We supply schools with teaching sets and need a new programmable wheeled robot kit. Its first lesson build is a small truck with a roofed load bay. Pupils aged 8 to 14 build it, program it and take it apart again all year.

1. Volume is 20,000 kits a year, at a works cost of about 30 US dollars each.
2. We mould plastics and assemble by hand. No mould may need more than four side actions.
3. The built truck goes into a storage tray: at most 230 mm long, 170 mm wide and 175 mm high, and no more than 700 g.
4. It carries 0.2 kg. The bay takes a 40 mm cube from behind.
5. Loaded, it drives at 0.3 m/s or more on a level classroom floor, and turns round inside a lane 300 mm wide.
6. A programmed stop from full speed must not lift any wheel or support off the floor.
7. It runs 3.2 hours on one charge at an average draw of 4 W, and charges overnight from a USB type C lead at 5 V and 0.5 A. The lead's plug is 12.4 by 6.5 mm.
8. The battery can be reached only with a tool, but without taking the build apart.
9. It withstands a pupil's 30 N push on the roof or the controller while the other hand holds the base.
10. Frame pieces must join our existing parts: M3 screws on an 8 mm hole grid. Toy bricks (4.8 mm studs at 8 mm pitch) must clip on somewhere.
11. Six of our 5 V modules plug into the finished truck. Their six-contact modular plugs are 9.7 mm wide.
12. Pupils rebuild the frame with one screwdriver and their fingers.

---

## What a school day asks of it

I budget 520 g for the truck; the parts as drawn add up to about 590 g. With 0.2 kg aboard that is 0.79 kg, or 7.8 N.

- Rolling drag, taken as 5% of the weight: 0.4 N.
- Starting at 1.5 m/s²: 0.79 × 1.5 = 1.2 N more, so 1.6 N in all.
- Energy: 4 W × 3.2 h = 12.8 Wh.
- The hard load is the pupil's 30 N, nearly four times the loaded weight. It sizes the frame.

## Where the wheels and the weight go

| Choice | Taken | Weighed and dropped |
|---|---|---|
| Drive | two driven front wheels, ball castor behind | four driven wheels: two more gear motors for a 1.6 N pull, and tyres that scrub in every turn; steered axle: a servo and linkage, and it can't turn on the spot |
| Controller | upright at the front, as the truck's face | flat on the deck: 101.5 mm of a 148 mm deck gone, 46 mm left for the bay |
| Battery | low in the tail | between the motors, over the axle: less weight on the castor |
| Frame | moulded plates, posts and brackets on one grid | one-piece cab: nothing for pupils to rebuild |

The cost aim settles the drive: two brushed gear motors, no encoders, no servo.

The upright controller hangs ahead of the axle, so the 92 g pack goes to the tail, 93 mm behind it. I estimate the centre of mass at 29 mm behind the axle and 59 mm up. The castor, 122 mm back, then carries 29/122 = 24%. It lifts at 9.81 × 29/59 = 4.8 m/s² of braking; I count on 4.3. With pack and lid over the axle the centre of mass would move 15 mm forward and the limit would fall to about 2.3 m/s².

## Wheels and gear motors

The motor is a flat gearbox unit: 1:90, 120 rpm at 6 V, 0.15 N m at stall. On a 64 mm wheel one turn covers 201 mm, so it runs at 0.40 m/s unloaded. Drag takes 0.4 × 0.032 / 2 = 0.006 N m a wheel, which leaves 115 rpm and 0.38 m/s. A 48 mm wheel would give 0.29 m/s and miss the target.

Starting takes 1.6 × 0.032 / 2 = 0.026 N m a wheel, against 0.037 rated.

The wheel overhangs the gearbox by 17 mm. At 2.8 N a wheel the nylon shaft sees 48 N mm, about 5 MPa across its flats. To hold the wheel straight, the hub's stem reaches through the base wall and grips 8 of the shaft's 9 mm.

## A frame that pupils take apart

The frame's pieces share the 8 mm grid with 3.3 mm holes. Pegs find the holes and ribs hold most of the nuts, so one hand and one driver do most joints. The nuts are plain, since they come off after each build.

Four posts stand on feet, 78 mm apart inside. A gable bracket joins each pair into a rigid frame and carries the roof plates at 20 degrees. Between the rear feet 48 mm stay clear for the cube.

A 30 N push on the eave near the tail falls almost wholly on the rear frame, about 14.5 N a post. With the post bending evenly between foot and gable, the gable's knee sees 14.5 × 34 = 490 N mm. Its ribbed section of about 17 mm³ takes 29 MPa, in ABS that yields near 40. This corner is the frame's tightest place.

The controller's brackets have a lever of 94.5 mm from push to deck: 15 N each, 1.4 N m at the deck. A gusset over their whole height keeps them at about 12 MPa.

## The controller as the face

A black shell holds the main board; a clear cover shows the lamps and carries the brick studs, five by three. Three module sockets open on each side, where the frame doesn't block them. The shell's rim slopes away there so that a finger reaches the plug's latch.

The cover is polycarbonate: it must be clear, and its snap tongues must bend.

## Power and leads

Two 18650 cells give 7.4 × 2.2 = 16.3 Wh, so the 12.8 Wh uses 79%. The pack stays plugged in while it charges. All loads together draw 4.1 A at most; the pack gives 5 A.

Three sockets sit in a well in the controller's back. The leads drop through a 21.6 by 12 mm slot in the deck and run beneath it; cable ties relieve them at the motors. None crosses a moving joint. Battery and motor plugs are of different families and can't be confused.

## Pieces and their moulds

At 20,000 kits a year moulds pay for themselves, and ABS is cheap, tough and takes colour.

| Piece | Number | Material | Process and what it asks |
|---|---|---|---|
| Base | 1 | ABS | moulded; one slide for each wall's holes, which uses all four |
| Side, roof and tail plates, posts | 2, 2, 1, 4 | ABS | two-plate moulds; cored backs |
| Post feet | 2 right, 2 left | ABS | one slide from below |
| Roof brackets | 2 | ABS | two slides; upright screw slots need none |
| Controller brackets, module bracket | 2, 1 | ABS | one slide each |
| Hubs | 2 | ABS | moulded, parted on the ribs' crest |
| Tyres | 2 | natural rubber | pressed; four tread segments |
| Shell, cover | 1, 1 | ABS, clear PC | four small slides each, for the snaps |
| Caps, battery lid | 2, 1 | ABS | no slides |
| Main and ring boards | 1, 1 | FR4 | etched, placed, soldered |
| Port labels, battery pad | 6, 1 | PET, foam | die-cut |

Bought: gear motors, castor, two 30 mm standoffs, pack, sockets, plugs, pin headers, switches, heat-set inserts, screws, nuts and cable ties.

## Putting it together and opening it

1. Solder the boards, screw them into the shell, then snap and screw the cover on. Bring the motors into the base from below, shafts through the walls, and bolt them there, still at the works.
2. Bolt the controller brackets to the deck. Stand the controller on their ledges and drive its four screws from behind.
3. Fit the tail plate with its castor, then the feet.
4. Put in the pack and its lid, then the plugs.
5. Add the right posts and side plate, the gables, the left side, the roof and the wheels.

Four screws into the deck lie over the battery, where no nut has room, so they run into brass inserts. The lid comes off downwards with two screws and nothing else removed.

## Check against the brief

| Need | Verdict |
|---|---|
| 1 Cost | not shown: parts, moulds and hand work must be costed against the 30 dollars before release; two plain gear motors, ABS and brackets that serve both sides help it |
| 2 Side actions | met: four at most |
| 3 Size, mass | met: 206 × 154 × 158 mm; about 590 g by estimate, 70 g over my own budget |
| 4 Load, cube | met: 48 mm clear between the feet; 0.2 kg is in the drive sums |
| 5 Speed, turning | speed met by calculation, 0.38 m/s, and above 0.3 down to 4.8 V at the motor; turning met, the tail sweeps a 265 mm circle |
| 6 Stopping | met by calculation: firmware ramps at 1.5 m/s² against 4.3 empty, and over 3 with the load at the front of the bay |
| 7 Running, charging | 3.2 h met on rated capacity; the lead's 12.4 × 6.5 mm plug passes the cover's notch, 13 × 9 mm; charging would take about 8 h if the charger got all of the 0.5 A, but with radio and lamps on as well the truck would draw 1.1 A. So on the lead the firmware keeps both off, and the charger is set to draw 0.4 A. That leaves the board 0.1 A, and charging takes 8 × 0.5 / 0.4 = 10 h; the board's share and the time are to be tested |
| 8 Battery | met: two screws hold the lid, and it comes off downwards past the castor |
| 9 30 N push | to be tested; 29 MPa at the gable's knee leaves little in hand, and feet that give on the deck would raise it. That rise must be worked out first, and the knee's ribs made deeper if the stress nears 40 MPa |
| 10 Grid, bricks | met: 3.3 mm holes for M3 and fifteen 4.8 mm studs, both at 8 mm pitch |
| 11 Modules | six sockets, 9.9 mm wide for the 9.7 mm plugs: fit met. They share 0.85 A at 5 V; the buyer must still tell us what the modules draw |
| 12 One driver | missed at the wheels, met for most of the frame; the front feet's two nuts must be slid in between deck and gearbox, to be tested with pupils; the motors' four lock nuts need a spanner, so the motors come bolted to the base from the works and stay there, which adds hand work to the cost. Each wheel hides a side plate screw, so it must come off with the frame's driver too. But the wheels' own 2.2 screws, with 4.2 mm heads, take a smaller one. Still to be worked out is a screw whose larger head takes the frame's driver and whose thread holds in the motor's nylon shaft, with a wider well in the hub to suit; the model doesn't have them yet, and they hold up its release |

Trade-offs I accept, and points still open:

- There is no nose skid, so running into a wall may lift the castor for a moment.
- Without encoders the truck steers by time, not by distance.
- The two motor plugs are alike and can be exchanged, which swaps left and right and also reverses both motors, as the red lead sits on the outer pin of each plug. Open: leads and sockets need marks, which the model lacks.
- Plain nuts can work loose. Open: if they don't last a lesson's driving, the ribbed channels must take lock nuts, which need longer screws at the deck and, for the front feet, more room over the gearboxes.
- The gearbox's plastic holes carry the overhung wheel; their wear needs a life test. Open: if they wear out, the base wall must get a bush for the hub's stem.

design.py (build123d, millimetres) builds the pieces and their assembly, and ends with product, the parts list, where each made piece names the folder of its shop programs. Its other words: bodies: what moves as one, the first standing still; joins: how the copies of a body hold; joints: a tree, each at 0 in the pose drawn; rolls: how it runs on the floor; cables: drawn only; order: each copy with the way it comes from, and how far; show: about six seconds of the product at work; along: threaded on before the wire is fixed; in_place: wound, tied or threaded where it sits; carries: the load of its use; yearly: how many are made in a year; spec: the ratings, loads, sizes and flows of such a product; drives: what moves each axis; tools: tool points with their payload. Part 1 of 2:

FILE: design.py
"""STEM wheeled robot kit, built as a truck: two driven wheels, a ball castor, and the controller as its face."""

import math
from functools import cache

from build123d import *


# ---- The kit's system
PITCH = 8  # hole grid of every frame piece
HOLE = 3.3  # clearance for M3
WALL = 2
DRAFT = 1
SEAT_DRAFT = 0.6  # on ribs, and on faces that screw heads bear on
SHUT_DRAFT = 3  # where steel shuts on steel
PLATE_T = 4
PLATE_R = 3
PLATE_BACK = (1.5, 1.6, 5.6)  # skin, rim and the boss round each hole in a plate's cored back
POST_BACK = (2, 2.2, 5.8)
PLATE_RIB = 1.1  # from boss to boss
LEG = 3  # thickness of a bracket
NUT_H = 2.4
NUT_CHANNEL = (5.7, 2.2, 1.15)  # between the ribs that keep an M3 nut from turning, their height and thickness
PEG = (3, 0.4)  # a peg that finds a hole of the grid, and its lead-in
DECK_PEG = 1.8  # its length under a sole
SIDE_GRID = (15, 5)
ROOF_GRID = (17, 5)
TAIL_GRID = (11, 3)
POST_GRID = (9, 1)

# ---- Wheels; the axle lies at y = 0
WHEEL_D = 64
WHEEL_W = 25
WHEEL_X = 52  # inner face
AXLE_Z = WHEEL_D / 2
RIM_D = 55
RIDGE_D = 58  # over the ribs that the tyre's beads straddle
RIDGE_RIBS = (24, 1.6)  # their number and thickness
BEAD_W = 3
TYRE_STRETCH = 0.7
CROWN = 0.6
SHOULDER_R = 1.6
TREAD_BLOCKS = 28
GROOVE_W = 1
GROOVE_DEPTH = 0.9
GROOVE_AT = (1.8, 6)  # ring grooves, from the tread's middle
DISH = 4.5
DISH_D = 48.6
BARREL_D = 52.4  # inside, at the mouth
OPENINGS = 8
OPENING = (10.5, 8)  # radial, across
OPENING_R = 15.5
COLLAR = (1.2, 3)  # wall and height behind each opening
NAVE_D = 14
STEM_D = 8.6
STEM_BORE = 8  # depth on the shaft
WHEEL_SCREW_WELL = 5

# ---- Base
BASE_W = 100
BASE_L = 148
BASE_H = 26
BASE_Y = 40  # middle, behind the axle
BASE_Z = 23  # ground clearance
BASE_EDGE_R = 2.5
BASE_CORNER_R = 1
BASE_WALL = 1.6
DECK_Z = BASE_Z + BASE_H
DECK_GRID = (11, 17)
WALL_ROWS = 3
APRON = (4, 36, 10)  # drop, length and middle (behind the axle) of the wall under each motor
RIB = (1.2, 5)  # thickness and height under the deck
RIB_X = 12
SHAFT_HOLE = 10
MOTOR_X = 47.2  # the ribs that the gearbox bears on
MOTOR_SEATS = ((-9, 3), (20.5, 6))  # y and width of those ribs
CABLE_SLOT = (21.6, 12)  # the plugs pass through it
CABLE_SLOT_Y = -1.5 * PITCH

# ---- Gear motor (flat "TT" gearbox)
MOTOR_L = 70
GEARBOX = (37.6, 22.5, 18.8)
GEARBOX_MID = -7.5
SHAFT_D = 5.4
SHAFT_FLAT = 3.7
SHAFT_OUT = 9
MOTOR_HOLES = (20.5, 17.5)  # behind the shaft, apart
MOTOR_LUG = 14.3
MOTOR_PEG = -11
MOTOR_HOOK = -16
CAN = (20.2, 15.1)
MOTOR_TAB = (-48, 4, 0.5)  # along, to each side, and the height of its tip
TIE = (2.5, 1)  # width and thickness of the cable tie round motor and leads
TIE_HEAD = (4.7, 5, 3.6)
TIE_AT = -40

# ---- Tail and castor
TAIL_Y = BASE_Y + BASE_L / 2
TAIL_BOLT_Y = TAIL_Y - PITCH
CASTOR_Y = TAIL_Y + PITCH
CASTOR_SPAN = 4 * PITCH
BALL_D = 16
CUP_D = 19.6
CASTOR_FLANGE = 2.5
STANDOFF_L = 30
STANDOFF_THREAD = 10
CASTOR_Z = DECK_Z - STANDOFF_L

# ---- Bay and roof
POST_Y = (-PITCH, 13 * PITCH)
POST_X = 39  # inner face
SIDE_X = POST_X + PLATE_T
ROW_Z = 58  # lowest holes of posts and side plates
SIDE_BOLT_ROWS = (0, 2)
TOP_ROW_Z = ROW_Z + (SIDE_GRID[1] - 1) * PITCH
POST_TOP_Z = ROW_Z + (POST_GRID[0] - 1) * PITCH
FOOT_X = POST_X - LEG / 2  # middle of the upright
FOOT_BOLT_X = 4 * PITCH
FOOT_Y = (POST_Y[0], POST_Y[1] - 2 * PITCH)  # first column of each foot
FOOT_TOE = 9.5  # the sole, outward from the middle of the upright
FOOT_HEEL = 13.5  # and inward
FOOT_L = 17.8
FOOT_HOLE_X = 5.5 * PITCH  # the open hole in the toe
FOOT_PEG_X = 5 * PITCH
FOOT_GRID = (3, 3)  # holes in the upright
FOOT_BLEND = 2.2
FOOT_STEP = PLATE_T + 0.3  # the upright passes over the tail plate
FOOT_GUSSET = (1.8, 13.5)  # thickness and height, on each side of the foot's screw
POST_GUIDE = (1.3, 3, 0.15)  # the rib beside a post: thickness, height and play
POST_PEG = PLATE_T + 1.5  # through the post and into the side plate
ROOF_SLOPE = 20
EAVE = (40.5, 126.8)  # x and z of the roof's lower edge
ROOF_Y = 5 * PITCH
ROOF_BOLT = 3.5 * PITCH  # up the slope from the eave
ROOF_LEG_Z = 109  # lower end of the roof bracket
GABLE_W = 8.8  # the roof bracket at the ridge, which it spans
GABLE_R = (2, 6)  # outside and inside its knees
GABLE_PEG = 2.5  # into the post
ROOF_SLOT = (4.4, 3.5)  # for the roof's screws
ROOF_CONE = (3.2, 2.1, 1.3)  # finds a hole of the roof plate: foot, top and height
MODULE_Y = 4 * PITCH  # the angle for a sensor module, inside the right side plate
MODULE_HOLES = 5
MODULE_SHELF = (15, 5)  # its reach, and its underside below the screws

# ---- Controller; its own z points forward from its back, x and y start at the green button
CONTROLLER_Y = -35
CONTROLLER_Z = 100
CASE_W = 98
CASE_BOTTOM = -44
CASE_CORNER = 46
CASE_R = 3
HOOD_W = 60
HOOD_FOOT = 51.5
HOOD_TOP = 57.5
CREASE_TOP = 43.5  # where the hood leaves the flat face
CREASE_X = 16
FACE = 37
SHOULDER = 27
COVER_WALL = 1.8
COVER_BLEND = 0.6  # on every edge of its front
BLOCK_TOP = 23.5  # upper edge of the port block
CHIN = 4  # chamfer along the lower edge
CHEEK = (26.5, -23, 30.5)  # corner facets: x on the chin, y on the side, z at the corner
SEAM_TOP, SEAM_PORTS, SEAM_LOW = 13, 20, 17
SEAM_GAP = 0.3
PORT_PITCH = 14.5
PORT_Y = (PORT_PITCH, 0, -PORT_PITCH)
WINDOW_W = 10.2
WINDOW_TOP = 33
PORT_RIB = (17.5, 1.6, 1.3)  # under the face, between the ports: length, thickness, height
LATCH_RAMP = (1.4, 2.9)  # on the shell's rim, for the finger that presses a plug's latch
SCALLOP = (56.8, 7.8, 9.8)  # finger relief at each port: centre, lower and upper radius
SNAPS = ((27.5, SEAM_TOP), (-27.5, SEAM_LOW))  # y, and the seam there
SNAP_SLOT = (8.4, 2.2)
SNAP_DROP = 3.1  # from the seam to the slot
TONGUE = (7.6, 1.3, 46.75)  # width, thickness, outer face
BARB = 0.55
SNAP_PLAY = 0.35  # between barb and slot, once the screws have drawn the cover onto the board
STUD = (4.8, 1.8)  # toy-brick stud, at 8 mm pitch
STUD_GRID = (5, 3)
STUD_Y = -29
BEZEL = (16.8, 0.6)  # radius, height; a toy brick on the upper studs comes to 17.1
FUNNEL = ((12, FACE + 0.6), (9, 31), (7.9, 28.6))  # radius and z down its face
THROAT = (6.9, 26.6)
VENT_AT = (22.5, 17.5)
VENT_FRAME = (10.5, 9.5)
VENT_SLOT = (6.5, 1.2)
VENT_PITCH = 2.4
USB_X = 35.5
USB_NOTCH = (13, 26)  # width and top; USB type C plug 12.4 x 6.5
FACE_SCREW = (-23.5, 16.5)
FACE_SCREW_Z = 34.4
SHOULDER_SCREWS = ((-39.5, 41), (39.5, 41))
BOARD_SCREWS = ((-40.5, -27), (-9, -37))
MOUNTS = (FACE_SCREW, *SHOULDER_SCREWS, *BOARD_SCREWS)
HEAD_WELL = 6.2
PILLAR_R = 4.5  # round each shoulder screw
BOSS_D = 6.4
PILOT = 2.3  # for 2.9 tapping screws
PILOT_DEPTH = 9.5
SHELL_BACK = 1.5  # its back and the plug well
WELL = (48, 38)  # plug well in the back, with room for finger and thumb
WELL_Y = -11.5
WELL_Z = 14
INSERT = (4, 4)  # M3 heat-set insert
INSERT_BOSS = (8, 8)
INSERT_X = 4 * PITCH
INSERT_Z = (66, 82)  # above the floor
BRACKET_X = 4.5 * PITCH
BRACKET_W = 15.6
BRACKET_L = 22.5
BRACKET_BOLT_Y = -3 * PITCH
GUSSET = (2, 19, 3)  # thickness, and its depth at the sole and at the top
BRACKET_LEDGE = 6  # the controller stands on it while its screws go in

# ---- Boards and what stands on them
BOARD_T = 1.6
BOARD_TOP = 20.5
BOARD_Z = BOARD_TOP - BOARD_T
BOARD_W = 88.6
BOARD_Y = (-41.5, 44.8)
BOARD_WING = (92.8, 44)  # under the jacks
BOARD_HOLE = 3.2
JACK = (18, 13.2, 13)  # 6P6C modular jack for a plug 9.7 wide
JACK_X = 46.5  # its mouth
JACK_PEGS = (7.88, 10.16, 3.25)  # behind the mouth, apart, hole
JACK_PINS = [(-14.23 - 2.54 * (k % 2 == 0), 1.27 * (k - 2.5)) for k in range(6)]
LABEL = (13.5, 11.5, 0.2)
LABEL_R = 1.2
LABEL_X = 38.5
RING_T = 1.2
RING_Z = 31.5
RING_D = (24.4, 47)
LAMPS = 12
LAMP_R = 16
HEADER_PITCH = 2.54
HEADER_PIN = 0.64
HEADER_STRIP = 2.5
TEST_ROW = (1, 38.5, 7)  # middle, and the number of holes
HEADERS = ((5.1, 20.6), (0, -21.2))  # the lower one
TACT = (12, 3.5, 7.3, 3.8)  # body, its height, top of the head, square of the head
TACT_PINS = (12.5, 5)
TACT_TRAVEL = 0.3
GREEN_D = 12.6
GREEN_TOP = 33
POWER_AT = (38.3, 30.3)
LATCH = (5.8, 7, 10, 2.8)  # body, its height, top of the stem, square of the stem
LATCH_PINS = (2, 4.5)
LATCH_TRAVEL = 2
LATCH_HELD = 1.3  # how far it stays in
BLUE = (12.4, 10)
BLUE_TOP = 31.7
BLUE_SOCKET = 0.8  # depth on the stem
CAP_WALL = 1.2
CAP_PLAY = 0.5  # round each cap, and over its flange
CRUSH_RIB = (0.5, 0.1)  # radius of the four ribs in a cap's socket, and how far the stem crushes each
MOTOR_PLUG = (2, 5.9, 4.5, 6)  # JST PH: pitch, and the socket's width, depth and height
BATTERY_PLUG = (3.96, 15.8, 8.5, 9.4)  # JST VH, likewise
BATTERY_POLES = 4  # plus, the cells' middle, thermistor, minus
BATTERY_PIN = (1.14, 10.9, 1.7)  # square, height, hole in the board
BATTERY_WAFER = 3.2
BATTERY_LOCK = (13.4, 1.7)  # the wall that the plug latches on
BATTERY_MATED = 16.5
SOCKET_X = 16
SOCKET_OFF = 0.55  # from the row of pins to the middle of the body, in PH and VH alike
SOCKET_PLAY = 0.8  # round each body in the well's floor
PLUG_OUT = 2.5
PLUG_GRIP = 0.06  # interference in its socket

# ---- Battery, low in the base's tail, where it balances the controller
PACK = (69, 37, 19)  # two 18650 cells side by side
PACK_PLAY = 0.9
PACK_Y = TAIL_Y - BASE_WALL - PACK_PLAY - PACK[1] / 2
BOX_ROOM = (PACK[0] + 2 * PACK_PLAY, PACK[1] + 2 * PACK_PLAY)
BOX_WALL = 1.3  # at its mouth
DECK_BOSS = 7.5  # from the deck's top to the pack
PACK_Z = DECK_Z - DECK_BOSS - PACK[2]
PAD = (40, 20, 3)  # foam on the lid, squeezed by a third
LID_Z = PACK_Z - PAD[2] * 2 / 3
LID_T = 1.5
LID_LIP = (1.2, 4.5, 0.5)  # thickness, height, play
LID_CLEAR = 1.1  # it comes out past the castor's cup
LID_SCREW = (FOOT_PEG_X, FOOT_Y[1] + PITCH)
LEAD_NOTCH = (8, 7.5)
LEAD_Z = 26.5
WIRE_D = 1.3
BATTERY_WIRE_D = 1.6

UP = (Align.CENTER, Align.CENTER, Align.MIN)
DOWN = (Align.CENTER, Align.CENTER, Align.MAX)
SIDES = (1, -1)


def slope(degrees):
    return math.tan(math.radians(degrees))


def facing_down(z):
    """A sketch plane at z from which an extrusion runs down; a sketch on it is mirrored in y."""
    return Plane(origin=(0, 0, z), x_dir=(1, 0, 0), z_dir=(0, 0, -1))


def grid(count):
    return [(k - (count - 1) / 2) * PITCH for k in range(count)]


def sole_top(reach):
    """Thickness of a bracket's drafted sole, so far from its parting line."""
    return LEG - reach * slope(SEAT_DRAFT)


# ================================================================ Frame


def peg(length):
    """A locating peg that stands on z = 0."""
    with BuildPart() as pin:
        Cone(PEG[0] / 2, PEG[0] / 2 - length * slope(SEAT_DRAFT), length, align=UP)
        chamfer(pin.edges().sort_by(Axis.Z)[-1], PEG[1])
    return pin.part


def perforated(columns, rows, back=PLATE_BACK, lengthwise=False, crosswise=False):
    """A plate of the kit: show face up, cored from below between the bosses of its holes and the ribs that join them."""
    skin, rim, boss = back
    with BuildPart() as plate:
        with BuildSketch():
            RectangleRounded(columns * PITCH, rows * PITCH, PLATE_R)
        extrude(amount=PLATE_T, taper=DRAFT)
        fillet(plate.faces().sort_by(Axis.Z)[-1].edges(), 0.5)
        with BuildSketch():
            RectangleRounded(columns * PITCH - 2 * rim, rows * PITCH - 2 * rim, 1.7)
            if lengthwise:
                with GridLocations(0, PITCH, 1, rows):
                    Rectangle(columns * PITCH, PLATE_RIB, mode=Mode.SUBTRACT)
            if crosswise:
                with GridLocations(PITCH, 0, columns, 1):
                    Rectangle(PLATE_RIB, rows * PITCH, mode=Mode.SUBTRACT)
        extrude(amount=PLATE_T - skin, taper=DRAFT, mode=Mode.SUBTRACT)
        with GridLocations(PITCH, PITCH, columns, rows):
            Cone(boss / 2, boss / 2 + (PLATE_T - skin) * slope(DRAFT), PLATE_T - skin, align=UP)
            Cone(HOLE / 2 + PLATE_T * slope(DRAFT), HOLE / 2, PLATE_T, align=UP, mode=Mode.SUBTRACT)
    return plate.part


def make_side_plate():
    return perforated(*SIDE_GRID, lengthwise=True)


def make_roof_plate():
    return perforated(*ROOF_GRID, lengthwise=True)


def make_tail_plate():
    return perforated(*TAIL_GRID, crosswise=True)


def make_post():
    return perforated(*POST_GRID, POST_BACK)


DECK_INSERTS = [(s * x, y) for x, y in ((FOOT_BOLT_X, FOOT_Y[1] + PITCH), (CASTOR_SPAN / 2, TAIL_BOLT_Y)) for s in SIDES]  # over the battery, where no nut has room


@cache
def base_room():
    """The hollow under the deck."""
    with BuildPart() as room:
        with BuildSketch(Plane.XY.offset(-APRON[0] - WALL)):
            RectangleRounded(BASE_W - 2 * BASE_WALL, BASE_L - 2 * BASE_WALL, 1)
        extrude(amount=APRON[0] + BASE_H, taper=SEAT_DRAFT)
        with BuildSketch(Plane.YZ.offset(MOTOR_X), Plane.YZ.offset(-MOTOR_X - WALL)):  # upright seats for the gearboxes
            for y, width in MOTOR_SEATS:
                with Locations((y - BASE_Y, BASE_H)):
                    Trapezoid(width, 1.5 * BASE_H, 90 - DRAFT, rotation=180, align=(Align.CENTER, Align.MIN))
        extrude(amount=WALL, mode=Mode.SUBTRACT)
    return room.part


@cache
def deck_recesses():
    """The inserts' blind holes and the corings of the lid's bosses, all open to the top."""
    coring = DECK_Z - WALL - LID_Z - PILOT_DEPTH
    with BuildPart() as recesses:
        with Locations(*[(x, y - BASE_Y, BASE_H) for x, y in DECK_INSERTS]):
            Cylinder(INSERT[0] / 2, INSERT[1], align=DOWN)
            Cylinder(HOLE / 2, DECK_BOSS - BASE_WALL, align=DOWN)
        with Locations(*[(s * LID_SCREW[0], LID_SCREW[1] - BASE_Y, BASE_H - WALL) for s in SIDES]):
            Cone(HOLE / 2 - coring * slope(SEAT_DRAFT), HOLE / 2, coring, align=DOWN)
    return recesses.part


def make_base():
    """An open box, deck up, with the battery's compartment in its tail; the lower edge of its walls lies on z = 0."""
    axle_y, axle_z, under, mouth = -BASE_Y, AXLE_Z - BASE_Z, BASE_H - WALL, LID_Z - BASE_Z
    drop, length, middle = APRON
    rows = [PITCH * (k + 0.5) for k in range(WALL_ROWS)]
    box_x, box_y, rear = BOX_ROOM[0] / 2, PACK_Y - BASE_Y - BOX_ROOM[1] / 2, (BASE_L - BASE_WALL) / 2
    skirt, channel = LID_T - mouth - 0.5, (BASE_W - BASE_WALL) / 2 - RIB_X
    with BuildPart() as base:
        Box(BASE_W, BASE_L, BASE_H, align=UP)
        fillet(base.edges().filter_by(Axis.Y).group_by(Axis.Z)[-1], BASE_EDGE_R)
        fillet(base.edges().filter_by(lambda e: abs(e.center().Y) > 1 and e.center().Z > 1), BASE_CORNER_R)
        with BuildSketch(Plane.YZ):  # aprons for the motors' lower screws
            with Locations((axle_y + middle, -drop / 2)):
                Trapezoid(length + 2 * drop, drop, 45, rotation=180)
        extrude(amount=BASE_W / 2, both=True)
        with BuildSketch(Plane.XZ.offset(-BASE_L / 2)):  # and behind the battery
            with Locations((0, -skirt / 2)):
                Trapezoid(BOX_ROOM[0] + 2 * (WALL + skirt), skirt, 45, rotation=180)
        extrude(amount=2 * WALL)
        add(base_room(), mode=Mode.SUBTRACT)
        with BuildSketch(Plane.XY.offset(mouth)):  # the compartment's walls
            with Locations((0, rear)):
                Rectangle(BOX_ROOM[0] + 2 * BOX_WALL, rear - box_y + BOX_WALL, align=(Align.CENTER, Align.MAX))
                Rectangle(BOX_ROOM[0], rear - box_y, align=(Align.CENTER, Align.MAX), mode=Mode.SUBTRACT)
        extrude(amount=under - mouth, taper=-SEAT_DRAFT)
        with BuildSketch(Plane.XZ.offset(-box_y - WALL / 2)):  # way out for the battery's leads
            with Locations((0, mouth)):
                Trapezoid(LEAD_NOTCH[0] + 1, LEAD_NOTCH[1], 90 - SHUT_DRAFT, align=(Align.CENTER, Align.MIN))
        extrude(amount=2 * WALL, mode=Mode.SUBTRACT)
        with Locations(*[(s * LID_SCREW[0], LID_SCREW[1] - BASE_Y, mouth) for s in SIDES]):  # bosses for the lid's screws
            Cone(BOSS_D / 2 - 0.2, BOSS_D / 2 + 0.1, under - mouth, align=UP)
        with BuildSketch(Plane.XY.offset(mouth)):  # webbed to the compartment
            with GridLocations(box_x + BOX_WALL + LID_SCREW[0] - WALL, 0, 2, 1), Locations((0, LID_SCREW[1] - BASE_Y)):
                Rectangle(WALL, 2 * WALL)
        extrude(amount=under - mouth, taper=-SEAT_DRAFT)
        with Locations(*[(x, y - BASE_Y, under) for x, y in DECK_INSERTS]):  # bosses for the inserts
            Cone(INSERT_BOSS[0] / 2, INSERT_BOSS[0] / 2 + 0.1, DECK_BOSS - WALL, align=DOWN)
        with BuildSketch(facing_down(under)):  # ribs that the pack bears on
            with GridLocations(CASTOR_SPAN, 0, 2, 1), Locations((0, -rear)):
                Rectangle(RIB[0], rear - box_y + BOX_WALL / 2, align=(Align.CENTER, Align.MIN))
        extrude(amount=DECK_BOSS - WALL, taper=SEAT_DRAFT)
        with BuildSketch(facing_down(under)):  # ribs under the deck
            with GridLocations(2 * RIB_X, 0, 2, 1), Locations((0, rear)):
                Rectangle(RIB[0], rear + box_y - BOX_WALL / 2, align=(Align.CENTER, Align.MAX))
        extrude(amount=RIB[1], taper=SEAT_DRAFT)
        with BuildSketch(facing_down(under)):  # channels for the nuts of the controller's brackets and the front feet
            with Locations(*[(0, BASE_Y - y) for y in (BRACKET_BOLT_Y, FOOT_Y[0] + PITCH)]):
                with GridLocations(2 * RIB_X + channel, NUT_CHANNEL[0] + NUT_CHANNEL[2], 2, 2):
                    Rectangle(channel, NUT_CHANNEL[2])
        extrude(amount=NUT_H)
        with BuildSketch(Plane.XY.offset(under)):  # deck, closed over the battery
            with Locations(*[(x, y) for x in grid(DECK_GRID[0]) for y in grid(DECK_GRID[1]) if abs(x) > box_x or y < box_y - PITCH / 2]):
                Circle(HOLE / 2)
            with Locations((0, axle_y + CABLE_SLOT_Y)):
                RectangleRounded(*CABLE_SLOT, 1.5)
        extrude(amount=WALL, mode=Mode.SUBTRACT)
        add(deck_recesses(), mode=Mode.SUBTRACT)
        with Locations(*[(s * LID_SCREW[0], LID_SCREW[1] - BASE_Y, mouth) for s in SIDES]):
            Cone(PILOT / 2 + 0.05, PILOT / 2 - 0.05, PILOT_DEPTH, align=UP, mode=Mode.SUBTRACT)
        for face, closed in ((BASE_L / 2, 0), (1.5 * WALL - BASE_L / 2, box_x)):  # front wall, and the rear wall beside the battery
            with BuildSketch(Plane.XZ.offset(face)):
                with Locations(*[(x, z) for x in grid(DECK_GRID[0]) for z in rows if abs(x) >= closed]):
                    Circle(HOLE / 2)
            extrude(amount=-1.5 * WALL, mode=Mode.SUBTRACT)
        with BuildSketch(Plane.YZ.offset(MOTOR_X - 0.2), Plane.YZ.offset(-BASE_W / 2)):  # side walls
            with Locations(*[(y, z) for y in grid(DECK_GRID[1]) for z in rows if not -1.5 * PITCH < y - axle_y < 3.5 * PITCH]):
                Circle(HOLE / 2)
            with Locations((axle_y, axle_z)):
                Circle(SHAFT_HOLE / 2)
            with Locations(*[(axle_y + MOTOR_HOLES[0], axle_z + s * MOTOR_HOLES[1] / 2) for s in SIDES]):
                Circle(HOLE / 2)
        extrude(amount=BASE_W / 2 - MOTOR_X + 0.2, mode=Mode.SUBTRACT)
    return base.part


FOOT_HOLES = ((FOOT_BOLT_X - FOOT_X, PITCH), (FOOT_HOLE_X - FOOT_X, 0))  # in the sole: for its screw, and the open one
FOOT_TOP = ROW_Z - DECK_Z + (FOOT_GRID[1] - 0.5) * PITCH


def make_post_foot():
    """An upside-down T for the right side; its origin lies on the deck, under the upright's first column, and the post stands on its +x face."""
    columns, rows = FOOT_GRID
    first, front, end = ROW_Z - DECK_Z, -PITCH / 2, (columns - 0.5) * PITCH
    back = front + FOOT_L
    gap, rib_h, rib_t = NUT_CHANNEL
    posts = (0, (columns - 1) * PITCH)  # the front post takes the first column, the rear post the last
    pegs = [(y, first + PITCH) for y in posts]
    inner, outer = Plane.YZ.offset(-LEG / 2), Plane.YZ.offset(LEG / 2)
    with BuildPart() as foot:
        with BuildSketch(Plane.XZ.offset(-front - 0.2)):  # blend between sole and upright
            Rectangle(LEG + 2 * FOOT_BLEND, LEG + FOOT_BLEND - 0.2, align=(Align.CENTER, Align.MIN))
            with GridLocations(LEG + 2 * FOOT_BLEND, 0, 2, 1), Locations((0, LEG + FOOT_BLEND - 0.2)):
                Circle(FOOT_BLEND, mode=Mode.SUBTRACT)
        extrude(amount=0.4 - FOOT_L)
        with Locations((-LEG / 2, PITCH)):  # room for the screw's head
            Box(FOOT_HEEL, PITCH, FOOT_TOP, align=(Align.MAX, Align.CENTER, Align.MIN), mode=Mode.SUBTRACT)
        for reach in (FOOT_TOE, -FOOT_HEEL):  # sole
            with BuildSketch(Plane.YZ):
                with Locations(((front + back) / 2, 0)):
                    Rectangle(FOOT_L, 2 * LEG)
            extrude(amount=reach, taper=SEAT_DRAFT)
        with BuildPart():  # gussets
            with BuildSketch(inner):
                with Locations((PITCH, 0)), GridLocations(2 * PITCH - gap - FOOT_GUSSET[0], 0, 2, 1):
                    Rectangle(FOOT_GUSSET[0], 2 * FOOT_GUSSET[1])
            extrude(amount=LEG - FOOT_HEEL, taper=SEAT_DRAFT)
            split(bisect_by=Plane(origin=(-LEG / 2 - rib_h, 0, FOOT_GUSSET[1] - 0.5), z_dir=(1, 0, -1)))
        split(bisect_by=Plane.XY)
        with BuildSketch(Plane.YZ) as upright:
            Polygon((front, 0), (back, 0), (back, FOOT_STEP), (end, FOOT_STEP), (end, FOOT_TOP), (front, FOOT_TOP), align=None)
            fillet(upright.vertices().group_by(Axis.Y)[-1], PLATE_R)
            fillet(upright.vertices().sort_by_distance((back, FOOT_STEP))[0], 0.8)
            with Locations(*[spot for i in range(columns) for j in range(rows) if (spot := (i * PITCH, first + j * PITCH)) not in pegs]):
                Circle(HOLE / 2, mode=Mode.SUBTRACT)
        extrude(amount=LEG / 2, both=True)
        with BuildSketch(inner):  # channels for the nuts
            with Locations(*[(y, first + row * PITCH - 1) for y in posts for row in SIDE_BOLT_ROWS]), GridLocations(gap + rib_t, 0, 2, 1):
                Rectangle(rib_t, PITCH / 2 + 1)
            add(upright.sketch_local, mode=Mode.INTERSECT)
        extrude(amount=-rib_h, taper=SEAT_DRAFT)
        with BuildSketch(outer):  # ribs that keep a post upright on its peg
            with Locations((PITCH, LEG / 2)), GridLocations(PITCH - POST_GUIDE[0] - 2 * POST_GUIDE[2], 0, 2, 1):
                Rectangle(POST_GUIDE[0], FOOT_TOP - LEG / 2, align=(Align.CENTER, Align.MIN))
        extrude(amount=POST_GUIDE[1], taper=DRAFT)
        with Locations(outer), Locations(*pegs):
            add(peg(POST_PEG))
        with Locations(*[Location((FOOT_PEG_X - FOOT_X, k * PITCH, 0), (180, 0, 0)) for k in range(2)]):
            add(peg(DECK_PEG))
        with Locations(*FOOT_HOLES):
            Cylinder(HOLE / 2, LEG, align=UP, mode=Mode.SUBTRACT)
    return foot.part


def make_left_post_foot():
    with BuildPart() as foot:
        add(make_post_foot())
        mirror(about=Plane.YZ, mode=Mode.REPLACE)
    return foot.part


BRACKET_H = INSERT_Z[1] + PITCH / 2 - DECK_Z


def make_controller_bracket():
    """An angle with a gusset over its whole height; its origin lies on the deck, in the face that carries the controller."""
    thick, low, high = GUSSET
    bolt_y, ledge_z = BRACKET_BOLT_Y - CONTROLLER_Y, CONTROLLER_Z + CASE_BOTTOM - DECK_Z
    forward = Plane(origin=(0, 0, 0), x_dir=(-1, 0, 0), z_dir=(0, 1, 0))
    with BuildPart() as bracket:
        with BuildSketch(forward):  # sole
            Rectangle(BRACKET_W, 2 * LEG)
        extrude(amount=BRACKET_L, taper=SEAT_DRAFT)
        with BuildPart():  # gusset
            with BuildSketch(forward.offset(LEG)):
                Rectangle(thick, 2 * BRACKET_H)
            extrude(amount=low, taper=SEAT_DRAFT)
            split(bisect_by=Plane(origin=(0, LEG + high, BRACKET_H), z_dir=(0, LEG - BRACKET_H, high - low)))
        split(bisect_by=Plane.XY)
        with BuildSketch(forward) as upright:
            Rectangle(BRACKET_W, BRACKET_H, align=(Align.CENTER, Align.MIN))
            fillet(upright.vertices().group_by(Axis.Y)[-1], PLATE_R)
            with Locations(*[(x, z - DECK_Z) for x in grid(2) for z in INSERT_Z]):
                Circle(HOLE / 2, mode=Mode.SUBTRACT)
        extrude(amount=LEG)
        with BuildSketch(forward):  # ledge
            with Locations((0, ledge_z + 0.15)):
                Rectangle(BRACKET_W - 2 * PLATE_R, WALL, align=(Align.CENTER, Align.MAX))
        extrude(amount=-BRACKET_LEDGE, taper=DRAFT)
        with Locations(*[Location((x, bolt_y + PITCH, 0), (180, 0, 0)) for x in grid(2)]):
            add(peg(DECK_PEG))
        with Locations(*[(x, bolt_y) for x in grid(2)]):
            Hole(HOLE / 2)
    return bracket.part


RAFTER = EAVE[0] / math.cos(math.radians(ROOF_SLOPE))  # from the eave to the ridge
RIDGE_Z = EAVE[1] + EAVE[0] * slope(ROOF_SLOPE)
GABLE_FOOT = ROOF_LEG_Z - RIDGE_Z
GABLE_BOLT = POST_TOP_Z - RIDGE_Z


def gable_section(inset, radius):
    """The room between the posts and under the roof, less an inset; the ridge is its origin. Inside the bracket its sides have draft,
    and the ribs, which lie further in than the legs, run out below the nuts."""
    lean, top = slope(SEAT_DRAFT) if inset else 0, -inset / math.cos(math.radians(ROOF_SLOPE))
    knee, leg = top - (POST_X - inset) * slope(ROOF_SLOPE), min(inset, LEG)
    stations = [(inset, knee), (inset, GABLE_BOLT - PITCH / 2), (leg, GABLE_FOOT + PLATE_R), (leg, GABLE_FOOT)]
    half = [(POST_X - inward + (GABLE_BOLT - z) * lean, z) for inward, z in (stations if inset > LEG else stations[::3])]
    with BuildSketch() as section:
        Polygon((0, top), *[(-x, z) for x, z in half], *half[::-1], align=None)
        fillet(section.vertices().group_by(Axis.Y)[-2], radius)
        if inset:
            fillet(section.vertices().sort_by(Axis.Y)[-1], 2 * GABLE_R[1])
    return section.sketch


def make_roof_bracket():
    """A gable that makes one rigid frame of two posts and carries both roof plates."""
    gap, rib_h, _ = NUT_CHANNEL
    rafters = [Plane.XY.rotated((0, s * ROOF_SLOPE, 0)) for s in SIDES]
    slot = rafters[0].from_local_coords((RAFTER - ROOF_BOLT, 0, -LEG / 2))
    middle = (slot.Z + GABLE_BOLT) / 2  # halfway between the nuts, the channel has its size
    with BuildPart() as bracket:
        extrude(Plane.XZ * gable_section(0, GABLE_R[0]), amount=GABLE_W, both=True)
        extrude(Plane.XZ * gable_section(LEG + rib_h, GABLE_R[1]), amount=GABLE_W, both=True, mode=Mode.SUBTRACT)
        with BuildPart(mode=Mode.SUBTRACT):  # the nuts' channel, between two ribs
            with BuildSketch(Plane.XY.offset(GABLE_FOOT)):
                Rectangle(4 * POST_X, gap + 2 * (middle - GABLE_FOOT) * slope(SEAT_DRAFT))
            extrude(amount=-GABLE_FOOT, taper=SEAT_DRAFT)
            extrude(Plane.XZ * gable_section(LEG, 0.5), amount=GABLE_W, both=True, mode=Mode.INTERSECT)
        with BuildSketch(facing_down(0)):  # draft on both sides
            Rectangle(4 * POST_X, GABLE_W)
        extrude(amount=-GABLE_FOOT, taper=SEAT_DRAFT, mode=Mode.INTERSECT)
        fillet(bracket.edges().group_by(Axis.Z)[0].filter_by(Axis.X), PLATE_R - 0.2)
        with BuildSketch(Plane.YZ):
            with Locations((0, GABLE_BOLT)):
                Circle(HOLE / 2)
        extrude(amount=POST_X, both=True, mode=Mode.SUBTRACT)
        with BuildSketch(Plane.XY.offset(slot.Z - LEG)):  # upright slots, which need no slide
            with GridLocations(2 * slot.X, 0, 2, 1):
                SlotOverall(*ROOF_SLOT)
        extrude(amount=2 * LEG, taper=SEAT_DRAFT, mode=Mode.SUBTRACT)
        with Locations(*[Location((s * POST_X, 0, GABLE_BOLT - PITCH), (0, s * 90, 0)) for s in SIDES]):
            add(peg(GABLE_PEG))
        for s, rafter in zip(SIDES, rafters):
            with Locations(rafter), Locations((s * (RAFTER - ROOF_BOLT + 2 * PITCH), 0)):
                Cone(ROOF_CONE[0] / 2, ROOF_CONE[1] / 2, ROOF_CONE[2], align=UP)
    return bracket.part


def make_module_bracket():
    """An angle of the kit, with a shelf for a sensor module; its origin lies in its seat, amid its row of holes."""
    reach, drop = MODULE_SHELF
    length = MODULE_HOLES * PITCH
    with BuildPart() as bracket:
        with BuildSketch(Plane.YZ) as flange:
            with Locations((0, -drop)):
                Trapezoid(length, drop + PITCH / 2, 90 - DRAFT, align=(Align.CENTER, Align.MIN))
            fillet(flange.vertices().group_by(Axis.Y)[-1], PLATE_R)
            with GridLocations(PITCH, 0, MODULE_HOLES, 1):
                Circle(HOLE / 2, mode=Mode.SUBTRACT)
        extrude(amount=-2 * WALL)
        split(bisect_by=Plane(origin=(-WALL, 0, 0), z_dir=(1, 0, -slope(SEAT_DRAFT))))
        with BuildSketch(Plane.XY.offset(-drop)) as shelf:
            Rectangle(reach, length, align=(Align.MAX, Align.CENTER))
            fillet(shelf.vertices().group_by(Axis.X)[0], PLATE_R)
            with Locations((PITCH / 2 - reach, 0)), GridLocations(0, PITCH, 1, MODULE_HOLES):
                Circle(HOLE / 2, mode=Mode.SUBTRACT)
        extrude(amount=WALL)
    return bracket.part


# ================================================================ Wheels; the inner face lies on z = 0

SHAFT_END = MOTOR_X + SHAFT_OUT - WHEEL_X
WEB_Z = WHEEL_W - DISH - WALL


def make_hub():
    rim, stem, nave, well = RIM_D / 2, STEM_D / 2, NAVE_D / 2, WHEEL_SCREW_WELL / 2
    top, mouth, floor = WHEEL_W, SHAFT_END - STEM_BORE, SHAFT_END + WALL
    crest, edge, ease = rim + (top / 2 - BEAD_W) * slope(SEAT_DRAFT), rim - BEAD_W * slope(SEAT_DRAFT), STEM_BORE * slope(SEAT_DRAFT)
    with BuildPart() as hub:
        with BuildSketch(Plane.XZ) as section:
            Polygon(
                (0, mouth), (stem, mouth), (stem + (top - mouth) * slope(SEAT_DRAFT), top - WALL), (nave - 1.1, top - WALL), (nave - 0.6, WEB_Z),
                (BARREL_D / 2 - WEB_Z * slope(SEAT_DRAFT), WEB_Z), (BARREL_D / 2, 0), (edge, 0), (crest, top / 2),
                (edge, top), (rim - 1.5, top), (DISH_D / 2 + 0.2, top - 1.2), (DISH_D / 2, top - DISH),
                (nave + 1, top - DISH), (nave, top), (nave - 1.8, top), (nave - 2, top - 0.6), (well + 0.2, top - 0.6), (well, floor), (0, floor), align=None)
            for r, z, radius in ((DISH_D / 2, top - DISH, 1.5), (nave + 1, top - DISH, 1), (nave, top, 0.8), (edge, top, 0.5)):
                fillet(section.vertices().sort_by_distance((r, z))[0], radius)
        revolve(axis=Axis.Z)
        with BuildSketch(Plane.XY.offset(top / 2)):  # ribs that carry the tyre between its beads
            with PolarLocations(RIDGE_D / 2, RIDGE_RIBS[0]):
                Rectangle(RIDGE_D / 2 - rim + 0.5, RIDGE_RIBS[1], align=(Align.MAX, Align.CENTER))
        extrude(amount=top / 2 - BEAD_W, both=True, taper=DRAFT)
        with BuildSketch(Plane.XY.offset(WEB_Z)):  # collars that deepen the openings
            with PolarLocations(OPENING_R, OPENINGS):
                SlotOverall(OPENING[0] + 2 * COLLAR[0], OPENING[1] + 2 * COLLAR[0])
        extrude(amount=-COLLAR[1])
        with BuildSketch(facing_down(top - DISH)):
            with PolarLocations(OPENING_R, OPENINGS):
                SlotOverall(*OPENING)
        extrude(amount=WALL + COLLAR[1], taper=DRAFT, mode=Mode.SUBTRACT)
        with BuildSketch(Plane.XY.offset(mouth)):  # TT gear motor shaft, 5.4 with flats 3.7 apart
            Circle(SHAFT_D / 2 + ease)
            Rectangle(SHAFT_FLAT + 2 * ease, STEM_D, mode=Mode.INTERSECT)
        extrude(amount=STEM_BORE, taper=SEAT_DRAFT, mode=Mode.SUBTRACT)
        chamfer(hub.faces().sort_by(Axis.Z)[0].inner_wires()[0].edges(), 0.4)
        Hole(1.2)
    return hub.part


def make_tyre():
    outer, inner, bead, half = WHEEL_D / 2, RIDGE_D / 2 - TYRE_STRETCH, RIM_D / 2 - TYRE_STRETCH, WHEEL_W / 2
    with BuildPart() as tyre:
        with BuildSketch(Plane.XZ) as section:
            with BuildLine():
                ThreePointArc((outer - CROWN, 0), (outer, half), (outer - CROWN, WHEEL_W))
                Polyline((outer - CROWN, WHEEL_W), (bead, WHEEL_W), (bead, WHEEL_W - BEAD_W), (inner, WHEEL_W - BEAD_W),
                         (inner, BEAD_W), (bead, BEAD_W), (bead, 0), (outer - CROWN, 0))
            make_face()
            fillet(section.vertices().group_by(Axis.X)[-1], SHOULDER_R)
            with Locations(*[(outer, half + s * at) for s in SIDES for at in GROOVE_AT]):
                Rectangle(2 * GROOVE_DEPTH, GROOVE_W, mode=Mode.SUBTRACT)
        revolve(axis=Axis.Z)
        step = 360 / TREAD_BLOCKS
        for z, way, turn in ((0, 1, 0), (WHEEL_W, -1, step / 4)):  # long and short cross grooves in turn, staggered from side to side
            for start, length in ((0, half - GROOVE_AT[0] - 1.6), (step / 2, half - GROOVE_AT[1] - 1.8)):
                with BuildSketch(Plane.XY.offset(z)):
                    with PolarLocations(outer, TREAD_BLOCKS, start_angle=turn + start):
                        Rectangle(2 * GROOVE_DEPTH + CROWN, GROOVE_W)
                extrude(amount=way * length, mode=Mode.SUBTRACT)
    return tyre.part


# ================================================================ Controller

ARCH_R = ((HOOD_W / 2) ** 2 + (HOOD_TOP - HOOD_FOOT) ** 2) / (2 * (HOOD_TOP - HOOD_FOOT))
ARCH_Y = HOOD_TOP - ARCH_R
WINDOW_FOOT = WINDOW_W / 2 + (WINDOW_TOP - SEAM_PORTS) * slope(SHUT_DRAFT)
FAR = 200  # reach of cutting bodies


def case_outline(inset):
    """The controller seen from the front."""
    side, hood = CASE_W / 2, HOOD_W / 2
    with BuildSketch() as outline:
        with BuildLine():
            Polyline((-hood, HOOD_FOOT), (-side, CASE_CORNER), (-side, CASE_BOTTOM), (side, CASE_BOTTOM), (side, CASE_CORNER), (hood, HOOD_FOOT))
            ThreePointArc((hood, HOOD_FOOT), (0, HOOD_TOP), (-hood, HOOD_FOOT))
        make_face()
        if inset:
            offset(amount=-inset, kind=Kind.INTERSECTION)
        fillet(outline.vertices().filter_by(lambda v: abs(v.X) > hood + 5), CASE_R - 0.7 * inset)
        fillet(outline.vertices().filter_by(lambda v: abs(abs(v.X) - hood) < 2), 20 + inset)
    return outline.sketch


def facet(a, b, c, inset):
    """The plane through three points, moved in by inset; its normal points forward."""
    normal = (Vector(b) - Vector(a)).cross(Vector(c) - Vector(a)).normalized()
    return Plane(origin=a, z_dir=normal if normal.Z > 0 else -normal).offset(-inset)


def cheek(s, inset):
    """The facet at the lower corner of side s."""
    side = s * CASE_W / 2
    return facet((s * CHEEK[0], CASE_BOTTOM + CHIN, FACE), (side, CHEEK[1], FACE), (side, CASE_BOTTOM, CHEEK[2]), inset)


@cache
def cover_form(inset):
    """The cover's solid outer shape; with an inset, the room inside it."""
    side, hood, shoulder = CASE_W / 2, HOOD_W / 2, SHOULDER - inset
    crease_r = CREASE_TOP - ARCH_Y
    crease_y = ARCH_Y + math.sqrt(crease_r**2 - CREASE_X**2)
    fall = (FACE - SHOULDER - 1) / (ARCH_R - crease_r)
    sunk = inset * math.hypot(1, fall)
    with BuildPart() as form:
        extrude(Plane.XY.offset(SEAM_TOP) * case_outline(inset), amount=FACE - inset - SEAM_TOP, dir=(0, 0, 1), taper=DRAFT)
        split(bisect_by=facet((0, CASE_BOTTOM + CHIN, FACE), (1, CASE_BOTTOM + CHIN, FACE), (0, CASE_BOTTOM, FACE - CHIN), inset), keep=Keep.BOTTOM)
        for s in SIDES:
            split(bisect_by=cheek(s, inset), keep=Keep.BOTTOM)
        with BuildSketch(facing_down(FACE)):  # shoulders
            with GridLocations(2 * (hood - inset) + CASE_W, 0, 2, 1), Locations((0, inset - BLOCK_TOP - side)):
                Rectangle(CASE_W, CASE_W)
        extrude(amount=FACE - shoulder, taper=DRAFT, mode=Mode.SUBTRACT)
        with BuildPart(mode=Mode.SUBTRACT):  # the hood's brow and its two side facets
            with BuildSketch(Plane.XZ.offset(-ARCH_Y)):
                Polygon((0, FACE - sunk + fall * crease_r), (FAR / 2, FACE - sunk - fall * (FAR / 2 - crease_r)), (FAR / 2, FAR), (0, FAR), align=None)
            revolve(axis=Axis((0, ARCH_Y, 0), (0, 0, 1)))
            for s in SIDES:
                with Locations(facet((s * hood, BLOCK_TOP + 2.5, FACE), (s * CREASE_X, crease_y, FACE), (s * hood, HOOD_FOOT, SHOULDER + 0.9), inset)):
                    Box(FAR, FAR, CASE_W / 4, align=UP)
            with Locations((0, BLOCK_TOP + 1, shoulder)):
                Box(FAR, FAR, FAR, align=(Align.CENTER, Align.MIN, Align.MIN), mode=Mode.INTERSECT)
        if not inset:
            fillet(form.edges().filter_by(lambda e: e.bounding_box().min.Z > SHOULDER - 0.5), COVER_BLEND)
    return form.part


@cache
def behind_seam(gap, windows):
    """All that lies behind the stepped seam; with windows, the three port notches too."""
    edge, lean = PORT_PITCH + WINDOW_FOOT, slope(SHUT_DRAFT)
    with BuildPart() as region:
        with BuildSketch(Plane.YZ):
            Polygon((-FAR, -FAR), (FAR, -FAR), (FAR, SEAM_TOP - gap), (edge - gap + (SEAM_PORTS - SEAM_TOP) * lean, SEAM_TOP - gap), (edge - gap, SEAM_PORTS - gap),
                    (gap - edge, SEAM_PORTS - gap), (gap - edge - (SEAM_PORTS - SEAM_LOW) * lean, SEAM_LOW - gap), (-FAR, SEAM_LOW - gap), align=None)
            if windows:
                with Locations(*[(y, SEAM_PORTS) for y in PORT_Y]):
                    Trapezoid(2 * WINDOW_FOOT, WINDOW_TOP - SEAM_PORTS, 90 - SHUT_DRAFT, align=(Align.CENTER, Align.MIN))
        extrude(amount=FAR, both=True)
    return region.part


@cache
def usb_notch():
    with BuildPart() as notch:
        with BuildSketch(Plane.XZ.offset(-CASE_BOTTOM - 2 * WALL)):
            with Locations((USB_X, SEAM_LOW)):
                Trapezoid(USB_NOTCH[0] + 1, USB_NOTCH[1] - SEAM_LOW, 90 - SHUT_DRAFT, align=(Align.CENTER, Align.MIN))
        extrude(amount=FAR)
    return notch.part


@cache
def cover_recesses():
    """The funnel's hollow and the screws' wells, all open to the front."""
    with BuildPart() as recesses:
        with BuildSketch(Plane.XZ):
            Polygon((0, THROAT[1]), THROAT, (THROAT[0], FUNNEL[2][1]), *FUNNEL[::-1], (0, FUNNEL[0][1]), align=None)
        revolve(axis=Axis.Z)
        for places, seat, top in (((FACE_SCREW,), FACE_SCREW_Z, FACE), (SHOULDER_SCREWS, BOARD_TOP + WALL, SHOULDER)):
            with Locations(*[(x, y, seat) for x, y in places]):
                Cone(HEAD_WELL / 2, HEAD_WELL / 2 + 0.15, top - seat, align=UP)
                Cone(HOLE / 2, HOLE / 2 + (seat - BOARD_TOP) * slope(SEAT_DRAFT), seat - BOARD_TOP, align=DOWN)
    return recesses.part


def make_cover():
    width, thick, face = TONGUE
    with BuildPart() as cover:
        add(cover_form(0))
        add(cover_form(COVER_WALL), mode=Mode.SUBTRACT)
        add(behind_seam(0, True), mode=Mode.SUBTRACT)
        add(usb_notch(), mode=Mode.SUBTRACT)
        with BuildSketch(facing_down(FACE - COVER_WALL)):  # ribs between the ports
            with GridLocations(CASE_W - 2 * WALL - PORT_RIB[0] + 1, PORT_PITCH, 2, 2):
                Rectangle(*PORT_RIB[:2])
        extrude(amount=PORT_RIB[2], taper=SHUT_DRAFT)
        with Locations(*[(s * SCALLOP[0], y, WINDOW_TOP) for s in SIDES for y in PORT_Y]):
            Cone(SCALLOP[1], SCALLOP[2], FACE - WINDOW_TOP + 0.2, align=UP, mode=Mode.SUBTRACT)
        with BuildSketch(Plane.XZ):  # bezel and the funnel's wall
            Polygon((0, THROAT[1]), (FUNNEL[2][0] + 0.9, THROAT[1]), (FUNNEL[1][0] + WALL, FUNNEL[1][1] - 0.3), (FUNNEL[0][0] + 0.9, FACE - COVER_WALL),
                    (BEZEL[0], FACE), (BEZEL[0] - BEZEL[1], FACE + BEZEL[1]), (0, FACE + BEZEL[1]), align=None)
        revolve(axis=Axis.Z)
        with Locations((0, STUD_Y, FACE)), GridLocations(PITCH, PITCH, *STUD_GRID):
            Cylinder(STUD[0] / 2, STUD[1], align=UP)
        chamfer(cover.edges().group_by(Axis.Z)[-1], 0.2)
        with BuildSketch(Plane.XY.offset(FACE)):  # the buzzer's grille
            with Locations(VENT_AT):
                RectangleRounded(*VENT_FRAME, 0.6)
        extrude(amount=BEZEL[1])
        with BuildSketch(Plane.XY.offset(FACE - WALL)):
            with Locations(VENT_AT), GridLocations(0, VENT_PITCH, 1, 3):
                SlotOverall(*VENT_SLOT)
        extrude(amount=WALL + BEZEL[1], mode=Mode.SUBTRACT)
        with Locations(*[(x, y, BOARD_TOP) for x, y in SHOULDER_SCREWS]):  # pillars that clamp the board
            Cone(PILLAR_R - 0.2, PILLAR_R, SHOULDER - 1 - BOARD_TOP, align=UP)
        with Locations((*FACE_SCREW, BOARD_TOP)):
            Cone(BOSS_D / 2, BOSS_D / 2 + 0.25, FACE - 1 - BOARD_TOP, align=UP)
        with Locations((*FACE_SCREW, FACE_SCREW_Z - WALL)):
            Cone(HEAD_WELL / 2 + 1.3, HEAD_WELL / 2 + 1.4, FACE - 1 - FACE_SCREW_Z + WALL, align=UP)
        add(cover_recesses(), mode=Mode.SUBTRACT)
        with BuildSketch(Plane.XY.offset(SHOULDER - WALL)):
            with Locations(POWER_AT):
                RectangleRounded(BLUE[0] + 2 * CAP_PLAY, BLUE[1] + 2 * CAP_PLAY, 1.5 + CAP_PLAY)
        extrude(amount=WALL, mode=Mode.SUBTRACT)
        for y, seam in SNAPS:  # tongues that snap into the shell's slots
            catch = seam - SNAP_DROP - SNAP_PLAY
            tip, root = catch - SNAP_SLOT[1] + 0.2, (SHOULDER if y > 0 else FACE) - 1
            with BuildPart():
                with BuildSketch(Plane.XZ.offset(-y)):
                    Polygon((face - thick, tip), (face - 0.2, tip), (face + BARB, catch - 0.4), (face + BARB, catch), (face, catch), (face, seam), (face + 1, seam),
                            (face + 1, root), (face - thick - (root - tip) * slope(SEAT_DRAFT), root), align=None)
                    mirror(about=Plane.YZ)
                extrude(amount=width, both=True)
                with BuildSketch(Plane.YZ):
                    with Locations((y, root)):
                        Trapezoid(width + 2 * (root - tip) * slope(DRAFT), root - tip, 90 - DRAFT, rotation=180, align=(Align.CENTER, Align.MIN))
                extrude(amount=CASE_W, both=True, mode=Mode.INTERSECT)
                for s in SIDES:
                    split(bisect_by=cheek(s, 1), keep=Keep.BOTTOM)
    return cover.part


@cache
def shell_form(inset):
    """The shell's solid outer shape; with an inset, the room inside it."""
    with BuildPart() as form:
        extrude(Plane.XY.offset(SEAM_PORTS) * case_outline(inset), amount=SEAM_PORTS - min(inset, SHELL_BACK), dir=(0, 0, -1), taper=DRAFT)
        fillet(form.faces().sort_by(Axis.Z)[0].edges(), 1.2 if not inset else 0.5)
    return form.part


SOCKETS = ((SOCKET_X, MOTOR_PLUG), (0, BATTERY_PLUG), (-SOCKET_X, MOTOR_PLUG))
INSERTS = [(s * INSERT_X, z - CONTROLLER_Z) for s in SIDES for z in INSERT_Z]


@cache
def shell_recesses():
    """The plug well, the inserts' holes and the corings of the bosses, all open to the back."""
    with BuildPart() as recesses:
        with BuildSketch():
            with Locations((0, WELL_Y)):
                RectangleRounded(*WELL, 2)
        extrude(amount=WELL_Z, taper=DRAFT)
        with BuildSketch(Plane.XY.offset(WELL_Z)):
            for x, (_, width, depth, _) in SOCKETS:
                with Locations((x, WELL_Y + SOCKET_OFF)):
                    Rectangle(width + 2 * SOCKET_PLAY, depth + 2 * SOCKET_PLAY)
        extrude(amount=SHELL_BACK)
        with Locations(*INSERTS):
            Cylinder(INSERT[0] / 2, INSERT[1], align=UP)
            Cylinder(HOLE / 2, INSERT_BOSS[1] - 1.8, align=UP)
        with Locations(*MOUNTS):
            Cone(1.9, 1.7, BOARD_Z - PILOT_DEPTH - WALL, align=UP)
    return recesses.part


@cache
def snap_slots():
    with BuildPart() as slots:
        with BuildSketch(Plane.YZ.offset(CASE_W / 2 - WALL - 0.5), Plane.YZ.offset(-CASE_W / 2)):
            with Locations(*[(y, seam - SNAP_DROP - SNAP_SLOT[1] / 2) for y, seam in SNAPS]):
                Rectangle(*SNAP_SLOT)
        extrude(amount=WALL + 0.5)
    return slots.part


@cache
def latch_ramps():
    """The shell's rim falls away under the latches of the ports' plugs."""
    side, rim = CASE_W / 2, SEAM_PORTS - SEAM_GAP
    run, fall = LATCH_RAMP
    with BuildPart() as ramps:
        with BuildSketch(Plane.XZ):
            Polygon((side - run, rim), (side + run, rim - 2 * fall), (side + 3 * run, rim), align=None)
            mirror(about=Plane.YZ)
        extrude(amount=CASE_W, both=True)
        with BuildSketch(Plane.YZ):
            with Locations((0, rim)):
                Trapezoid(2 * (PORT_PITCH + WINDOW_FOOT + WALL), 2 * fall, 90 - SHUT_DRAFT, rotation=180, align=(Align.CENTER, Align.MIN))
        extrude(amount=CASE_W, both=True, mode=Mode.INTERSECT)
    return ramps.part

def make_shell():
    ledge, rib, back = 5, 1.5, SHELL_BACK  # how far the ribs reach under the board, and their root
    with BuildPart() as shell:
        add(shell_form(0))
        add(shell_form(WALL), mode=Mode.SUBTRACT)
        add(behind_seam(SEAM_GAP, False), mode=Mode.INTERSECT)
        add(snap_slots(), mode=Mode.SUBTRACT)
        add(latch_ramps(), mode=Mode.SUBTRACT)
        with BuildSketch(Plane.XY.offset(back)):  # walls of the plug well
            with Locations((0, WELL_Y)):
                RectangleRounded(WELL[0] + 2 * back, WELL[1] + 2 * back, 2 + back)
        extrude(amount=WELL_Z, taper=DRAFT)
        with BuildSketch(Plane.XY.offset(WELL_Z + back)):  # rib under the green button
            Rectangle(rib, ledge)
        extrude(amount=BOARD_Z - WELL_Z - back, taper=SEAT_DRAFT)
        with Locations(*[(x, y, back) for x, y in MOUNTS]):
            Cone(BOSS_D / 2 + 0.2, BOSS_D / 2, BOARD_Z - back, align=UP)
        with Locations(*[(x, y, back) for x, y in INSERTS]):
            Cone(INSERT_BOSS[0] / 2 + 0.1, INSERT_BOSS[0] / 2, INSERT_BOSS[1] - back, align=UP)
        with BuildSketch(Plane.XY.offset(back / 2)):  # ribs under the jacks and the USB socket
            with GridLocations(CASE_W - WALL - ledge - 1, PORT_PITCH, 2, 2):
                Rectangle(ledge, rib)
            with Locations((USB_X + rib, CASE_BOTTOM + WALL + ledge / 2 - 0.5)):
                Rectangle(rib, ledge + 1)
        extrude(amount=BOARD_Z - back / 2, taper=SEAT_DRAFT)
        with BuildSketch(Plane.XY.offset(back / 2)):  # ties from the bosses to the nearest wall; none beside a snap, where the wall must give
            with Locations(*[(math.copysign(CASE_W / 2 - ledge + 0.6, x), y) for x, y in SHOULDER_SCREWS]):
                Rectangle(ledge + 0.6, rib)
            with Locations((BOARD_SCREWS[1][0], CASE_BOTTOM + WALL + 1.2)):
                Rectangle(rib, ledge - 1)
        extrude(amount=SEAM_TOP - 2 * WALL, taper=SEAT_DRAFT)
        upper = INSERT_Z[1] - CONTROLLER_Z
        with BuildSketch(Plane.XY.offset(back / 2)):  # ribs that lead the inserts' load into the walls and the well
            with GridLocations(2 * INSERT_X, 0, 2, 1), Locations((0, upper)):
                Rectangle(rib, upper - CASE_BOTTOM - WALL / 2 - 0.5, align=(Align.CENTER, Align.MAX))
            with GridLocations((CASE_W + WELL[0]) / 2 - 1, 0, 2, 1), Locations((0, upper)):
                Rectangle((CASE_W - WELL[0]) / 2 - WALL, rib)
        extrude(amount=INSERT_BOSS[1] - back, taper=SEAT_DRAFT)
        add(shell_recesses(), mode=Mode.SUBTRACT)
        with Locations(*[(x, y, BOARD_Z) for x, y in MOUNTS]):
            Cone(PILOT / 2 - 0.05, PILOT / 2 + 0.05, PILOT_DEPTH, align=DOWN, mode=Mode.SUBTRACT)
    return shell.part


def header_pins(x, y):
    return [(x + k * HEADER_PITCH, y) for k in (-1, 0, 1)]


def board_outline():
    with BuildSketch() as outline:
        with Locations((0, sum(BOARD_Y) / 2)):
            RectangleRounded(BOARD_W, BOARD_Y[1] - BOARD_Y[0], 2)
        Rectangle(*BOARD_WING)
        fillet(outline.vertices().filter_by(lambda v: abs(abs(v.Y) - BOARD_WING[1] / 2) < 0.1), 0.9)
    return outline.sketch


def make_main_board():
    with BuildPart() as board:
        extrude(board_outline(), amount=BOARD_T)
        with Locations(*MOUNTS):
            Hole(BOARD_HOLE / 2)
        with Locations(*[Location((s * JACK_X, y), 90 - s * 90) for s in SIDES for y in PORT_Y]):
            with Locations(*[(-JACK_PEGS[0], s * JACK_PEGS[1] / 2) for s in SIDES]):
                Hole(JACK_PEGS[2] / 2)
            with Locations(*JACK_PINS):
                Hole(0.38)
        with GridLocations(*TACT_PINS, 2, 2):
            Hole(0.65)
        with Locations(POWER_AT), GridLocations(*LATCH_PINS, 3, 2):
            Hole(0.45)
        with Locations(*[pin for at in HEADERS for pin in header_pins(*at)]):
            Hole(0.5)
        with Locations(*[(s * SOCKET_X, WELL_Y) for s in SIDES]), GridLocations(MOTOR_PLUG[0], 0, 2, 1):
            Hole(0.38)
        with Locations((0, WELL_Y)), GridLocations(BATTERY_PLUG[0], 0, BATTERY_POLES, 1):
            Hole(BATTERY_PIN[2] / 2)
        with Locations(TEST_ROW[:2]), GridLocations(HEADER_PITCH, 0, TEST_ROW[2], 1):
            Hole(0.35)
    return board.part


def make_ring_board():
    with BuildPart() as board:
        with BuildSketch():
            Circle(RING_D[1] / 2)
            Circle(RING_D[0] / 2, mode=Mode.SUBTRACT)
            with Locations(*[pin for at in HEADERS for pin in header_pins(*at)]):
                Circle(0.5, mode=Mode.SUBTRACT)
        extrude(amount=RING_T)
    return board.part


GREEN_FOOT = THROAT[1] - CAP_PLAY - CAP_WALL  # underside of each cap's flange
BLUE_FOOT = SHOULDER - COVER_WALL - CAP_PLAY - CAP_WALL


def stem_socket(square):
    """A square socket that clears a switch's stem, but for a crush rib on each side."""
    radius, crush = CRUSH_RIB
    with BuildSketch() as socket:
        Rectangle(square + 2 * crush, square + 2 * crush)
        with PolarLocations(square / 2 - crush + radius, 4):
            Circle(radius, mode=Mode.SUBTRACT)
    return socket.sketch


def make_green_cap():
    """Its flange lies on z = 0."""
    height, seat = GREEN_TOP - GREEN_FOOT, BOARD_TOP + TACT[2] - GREEN_FOOT
    with BuildPart() as cap:
        Cylinder(THROAT[0] + 0.8, CAP_WALL, align=UP)
        Cone(GREEN_D / 2 + 0.1, GREEN_D / 2, height, align=UP)
        fillet(cap.edges().sort_by(Axis.Z)[-1], 0.8)
        Cone(GREEN_D / 2 - CAP_WALL, GREEN_D / 2 - CAP_WALL - 0.1, height - 1.5, align=UP, mode=Mode.SUBTRACT)
        Cone(3.6, 3.7, height - 1.5, align=UP)  # socket for the switch's head
        extrude(stem_socket(TACT[3]), amount=seat, mode=Mode.SUBTRACT)
        Cone(1.7, 1.6, height - 1.5, align=UP, mode=Mode.SUBTRACT)
        Cone(TACT[3] / 2 + 0.3, TACT[3] / 2 - 0.3, 0.6, align=UP, mode=Mode.SUBTRACT)  # lead-in on the ribs
    return cap.part


def make_blue_cap():
    """Its skirt goes down round the switch; its flange lies on z = 0."""
    height, seat = BLUE_TOP - BLUE_FOOT, BOARD_TOP + LATCH[2] - BLUE_FOOT
    pillar = Vector(SHOULDER_SCREWS[1]) - Vector(POWER_AT)
    with BuildPart() as cap:
        with BuildSketch():
            RectangleRounded(*BLUE, 1.5)
        extrude(amount=height, taper=DRAFT)
        fillet(cap.faces().sort_by(Axis.Z)[-1].edges(), 0.6)
        with BuildSketch():  # keeps it under the cover
            RectangleRounded(BLUE[0] - 3.4, BLUE[1] + 2 * CAP_WALL, 0.4)
            with Locations(pillar, -pillar):  # clear of the cover's pillar, whichever way round it is fitted
                Circle(PILLAR_R + CAP_PLAY, mode=Mode.SUBTRACT)
        extrude(amount=CAP_WALL)
        with BuildSketch():
            RectangleRounded(BLUE[0] - 2 * CAP_WALL, BLUE[1] - 2 * CAP_WALL, 0.5)
        extrude(amount=seat - BLUE_SOCKET, taper=DRAFT, mode=Mode.SUBTRACT)
        extrude(stem_socket(LATCH[3]), amount=seat, mode=Mode.SUBTRACT)
    return cap.part


def make_label():
    with BuildPart() as label:
        with BuildSketch():
            RectangleRounded(LABEL[0], LABEL[1], LABEL_R)
        extrude(amount=LABEL[2])
    return label.part
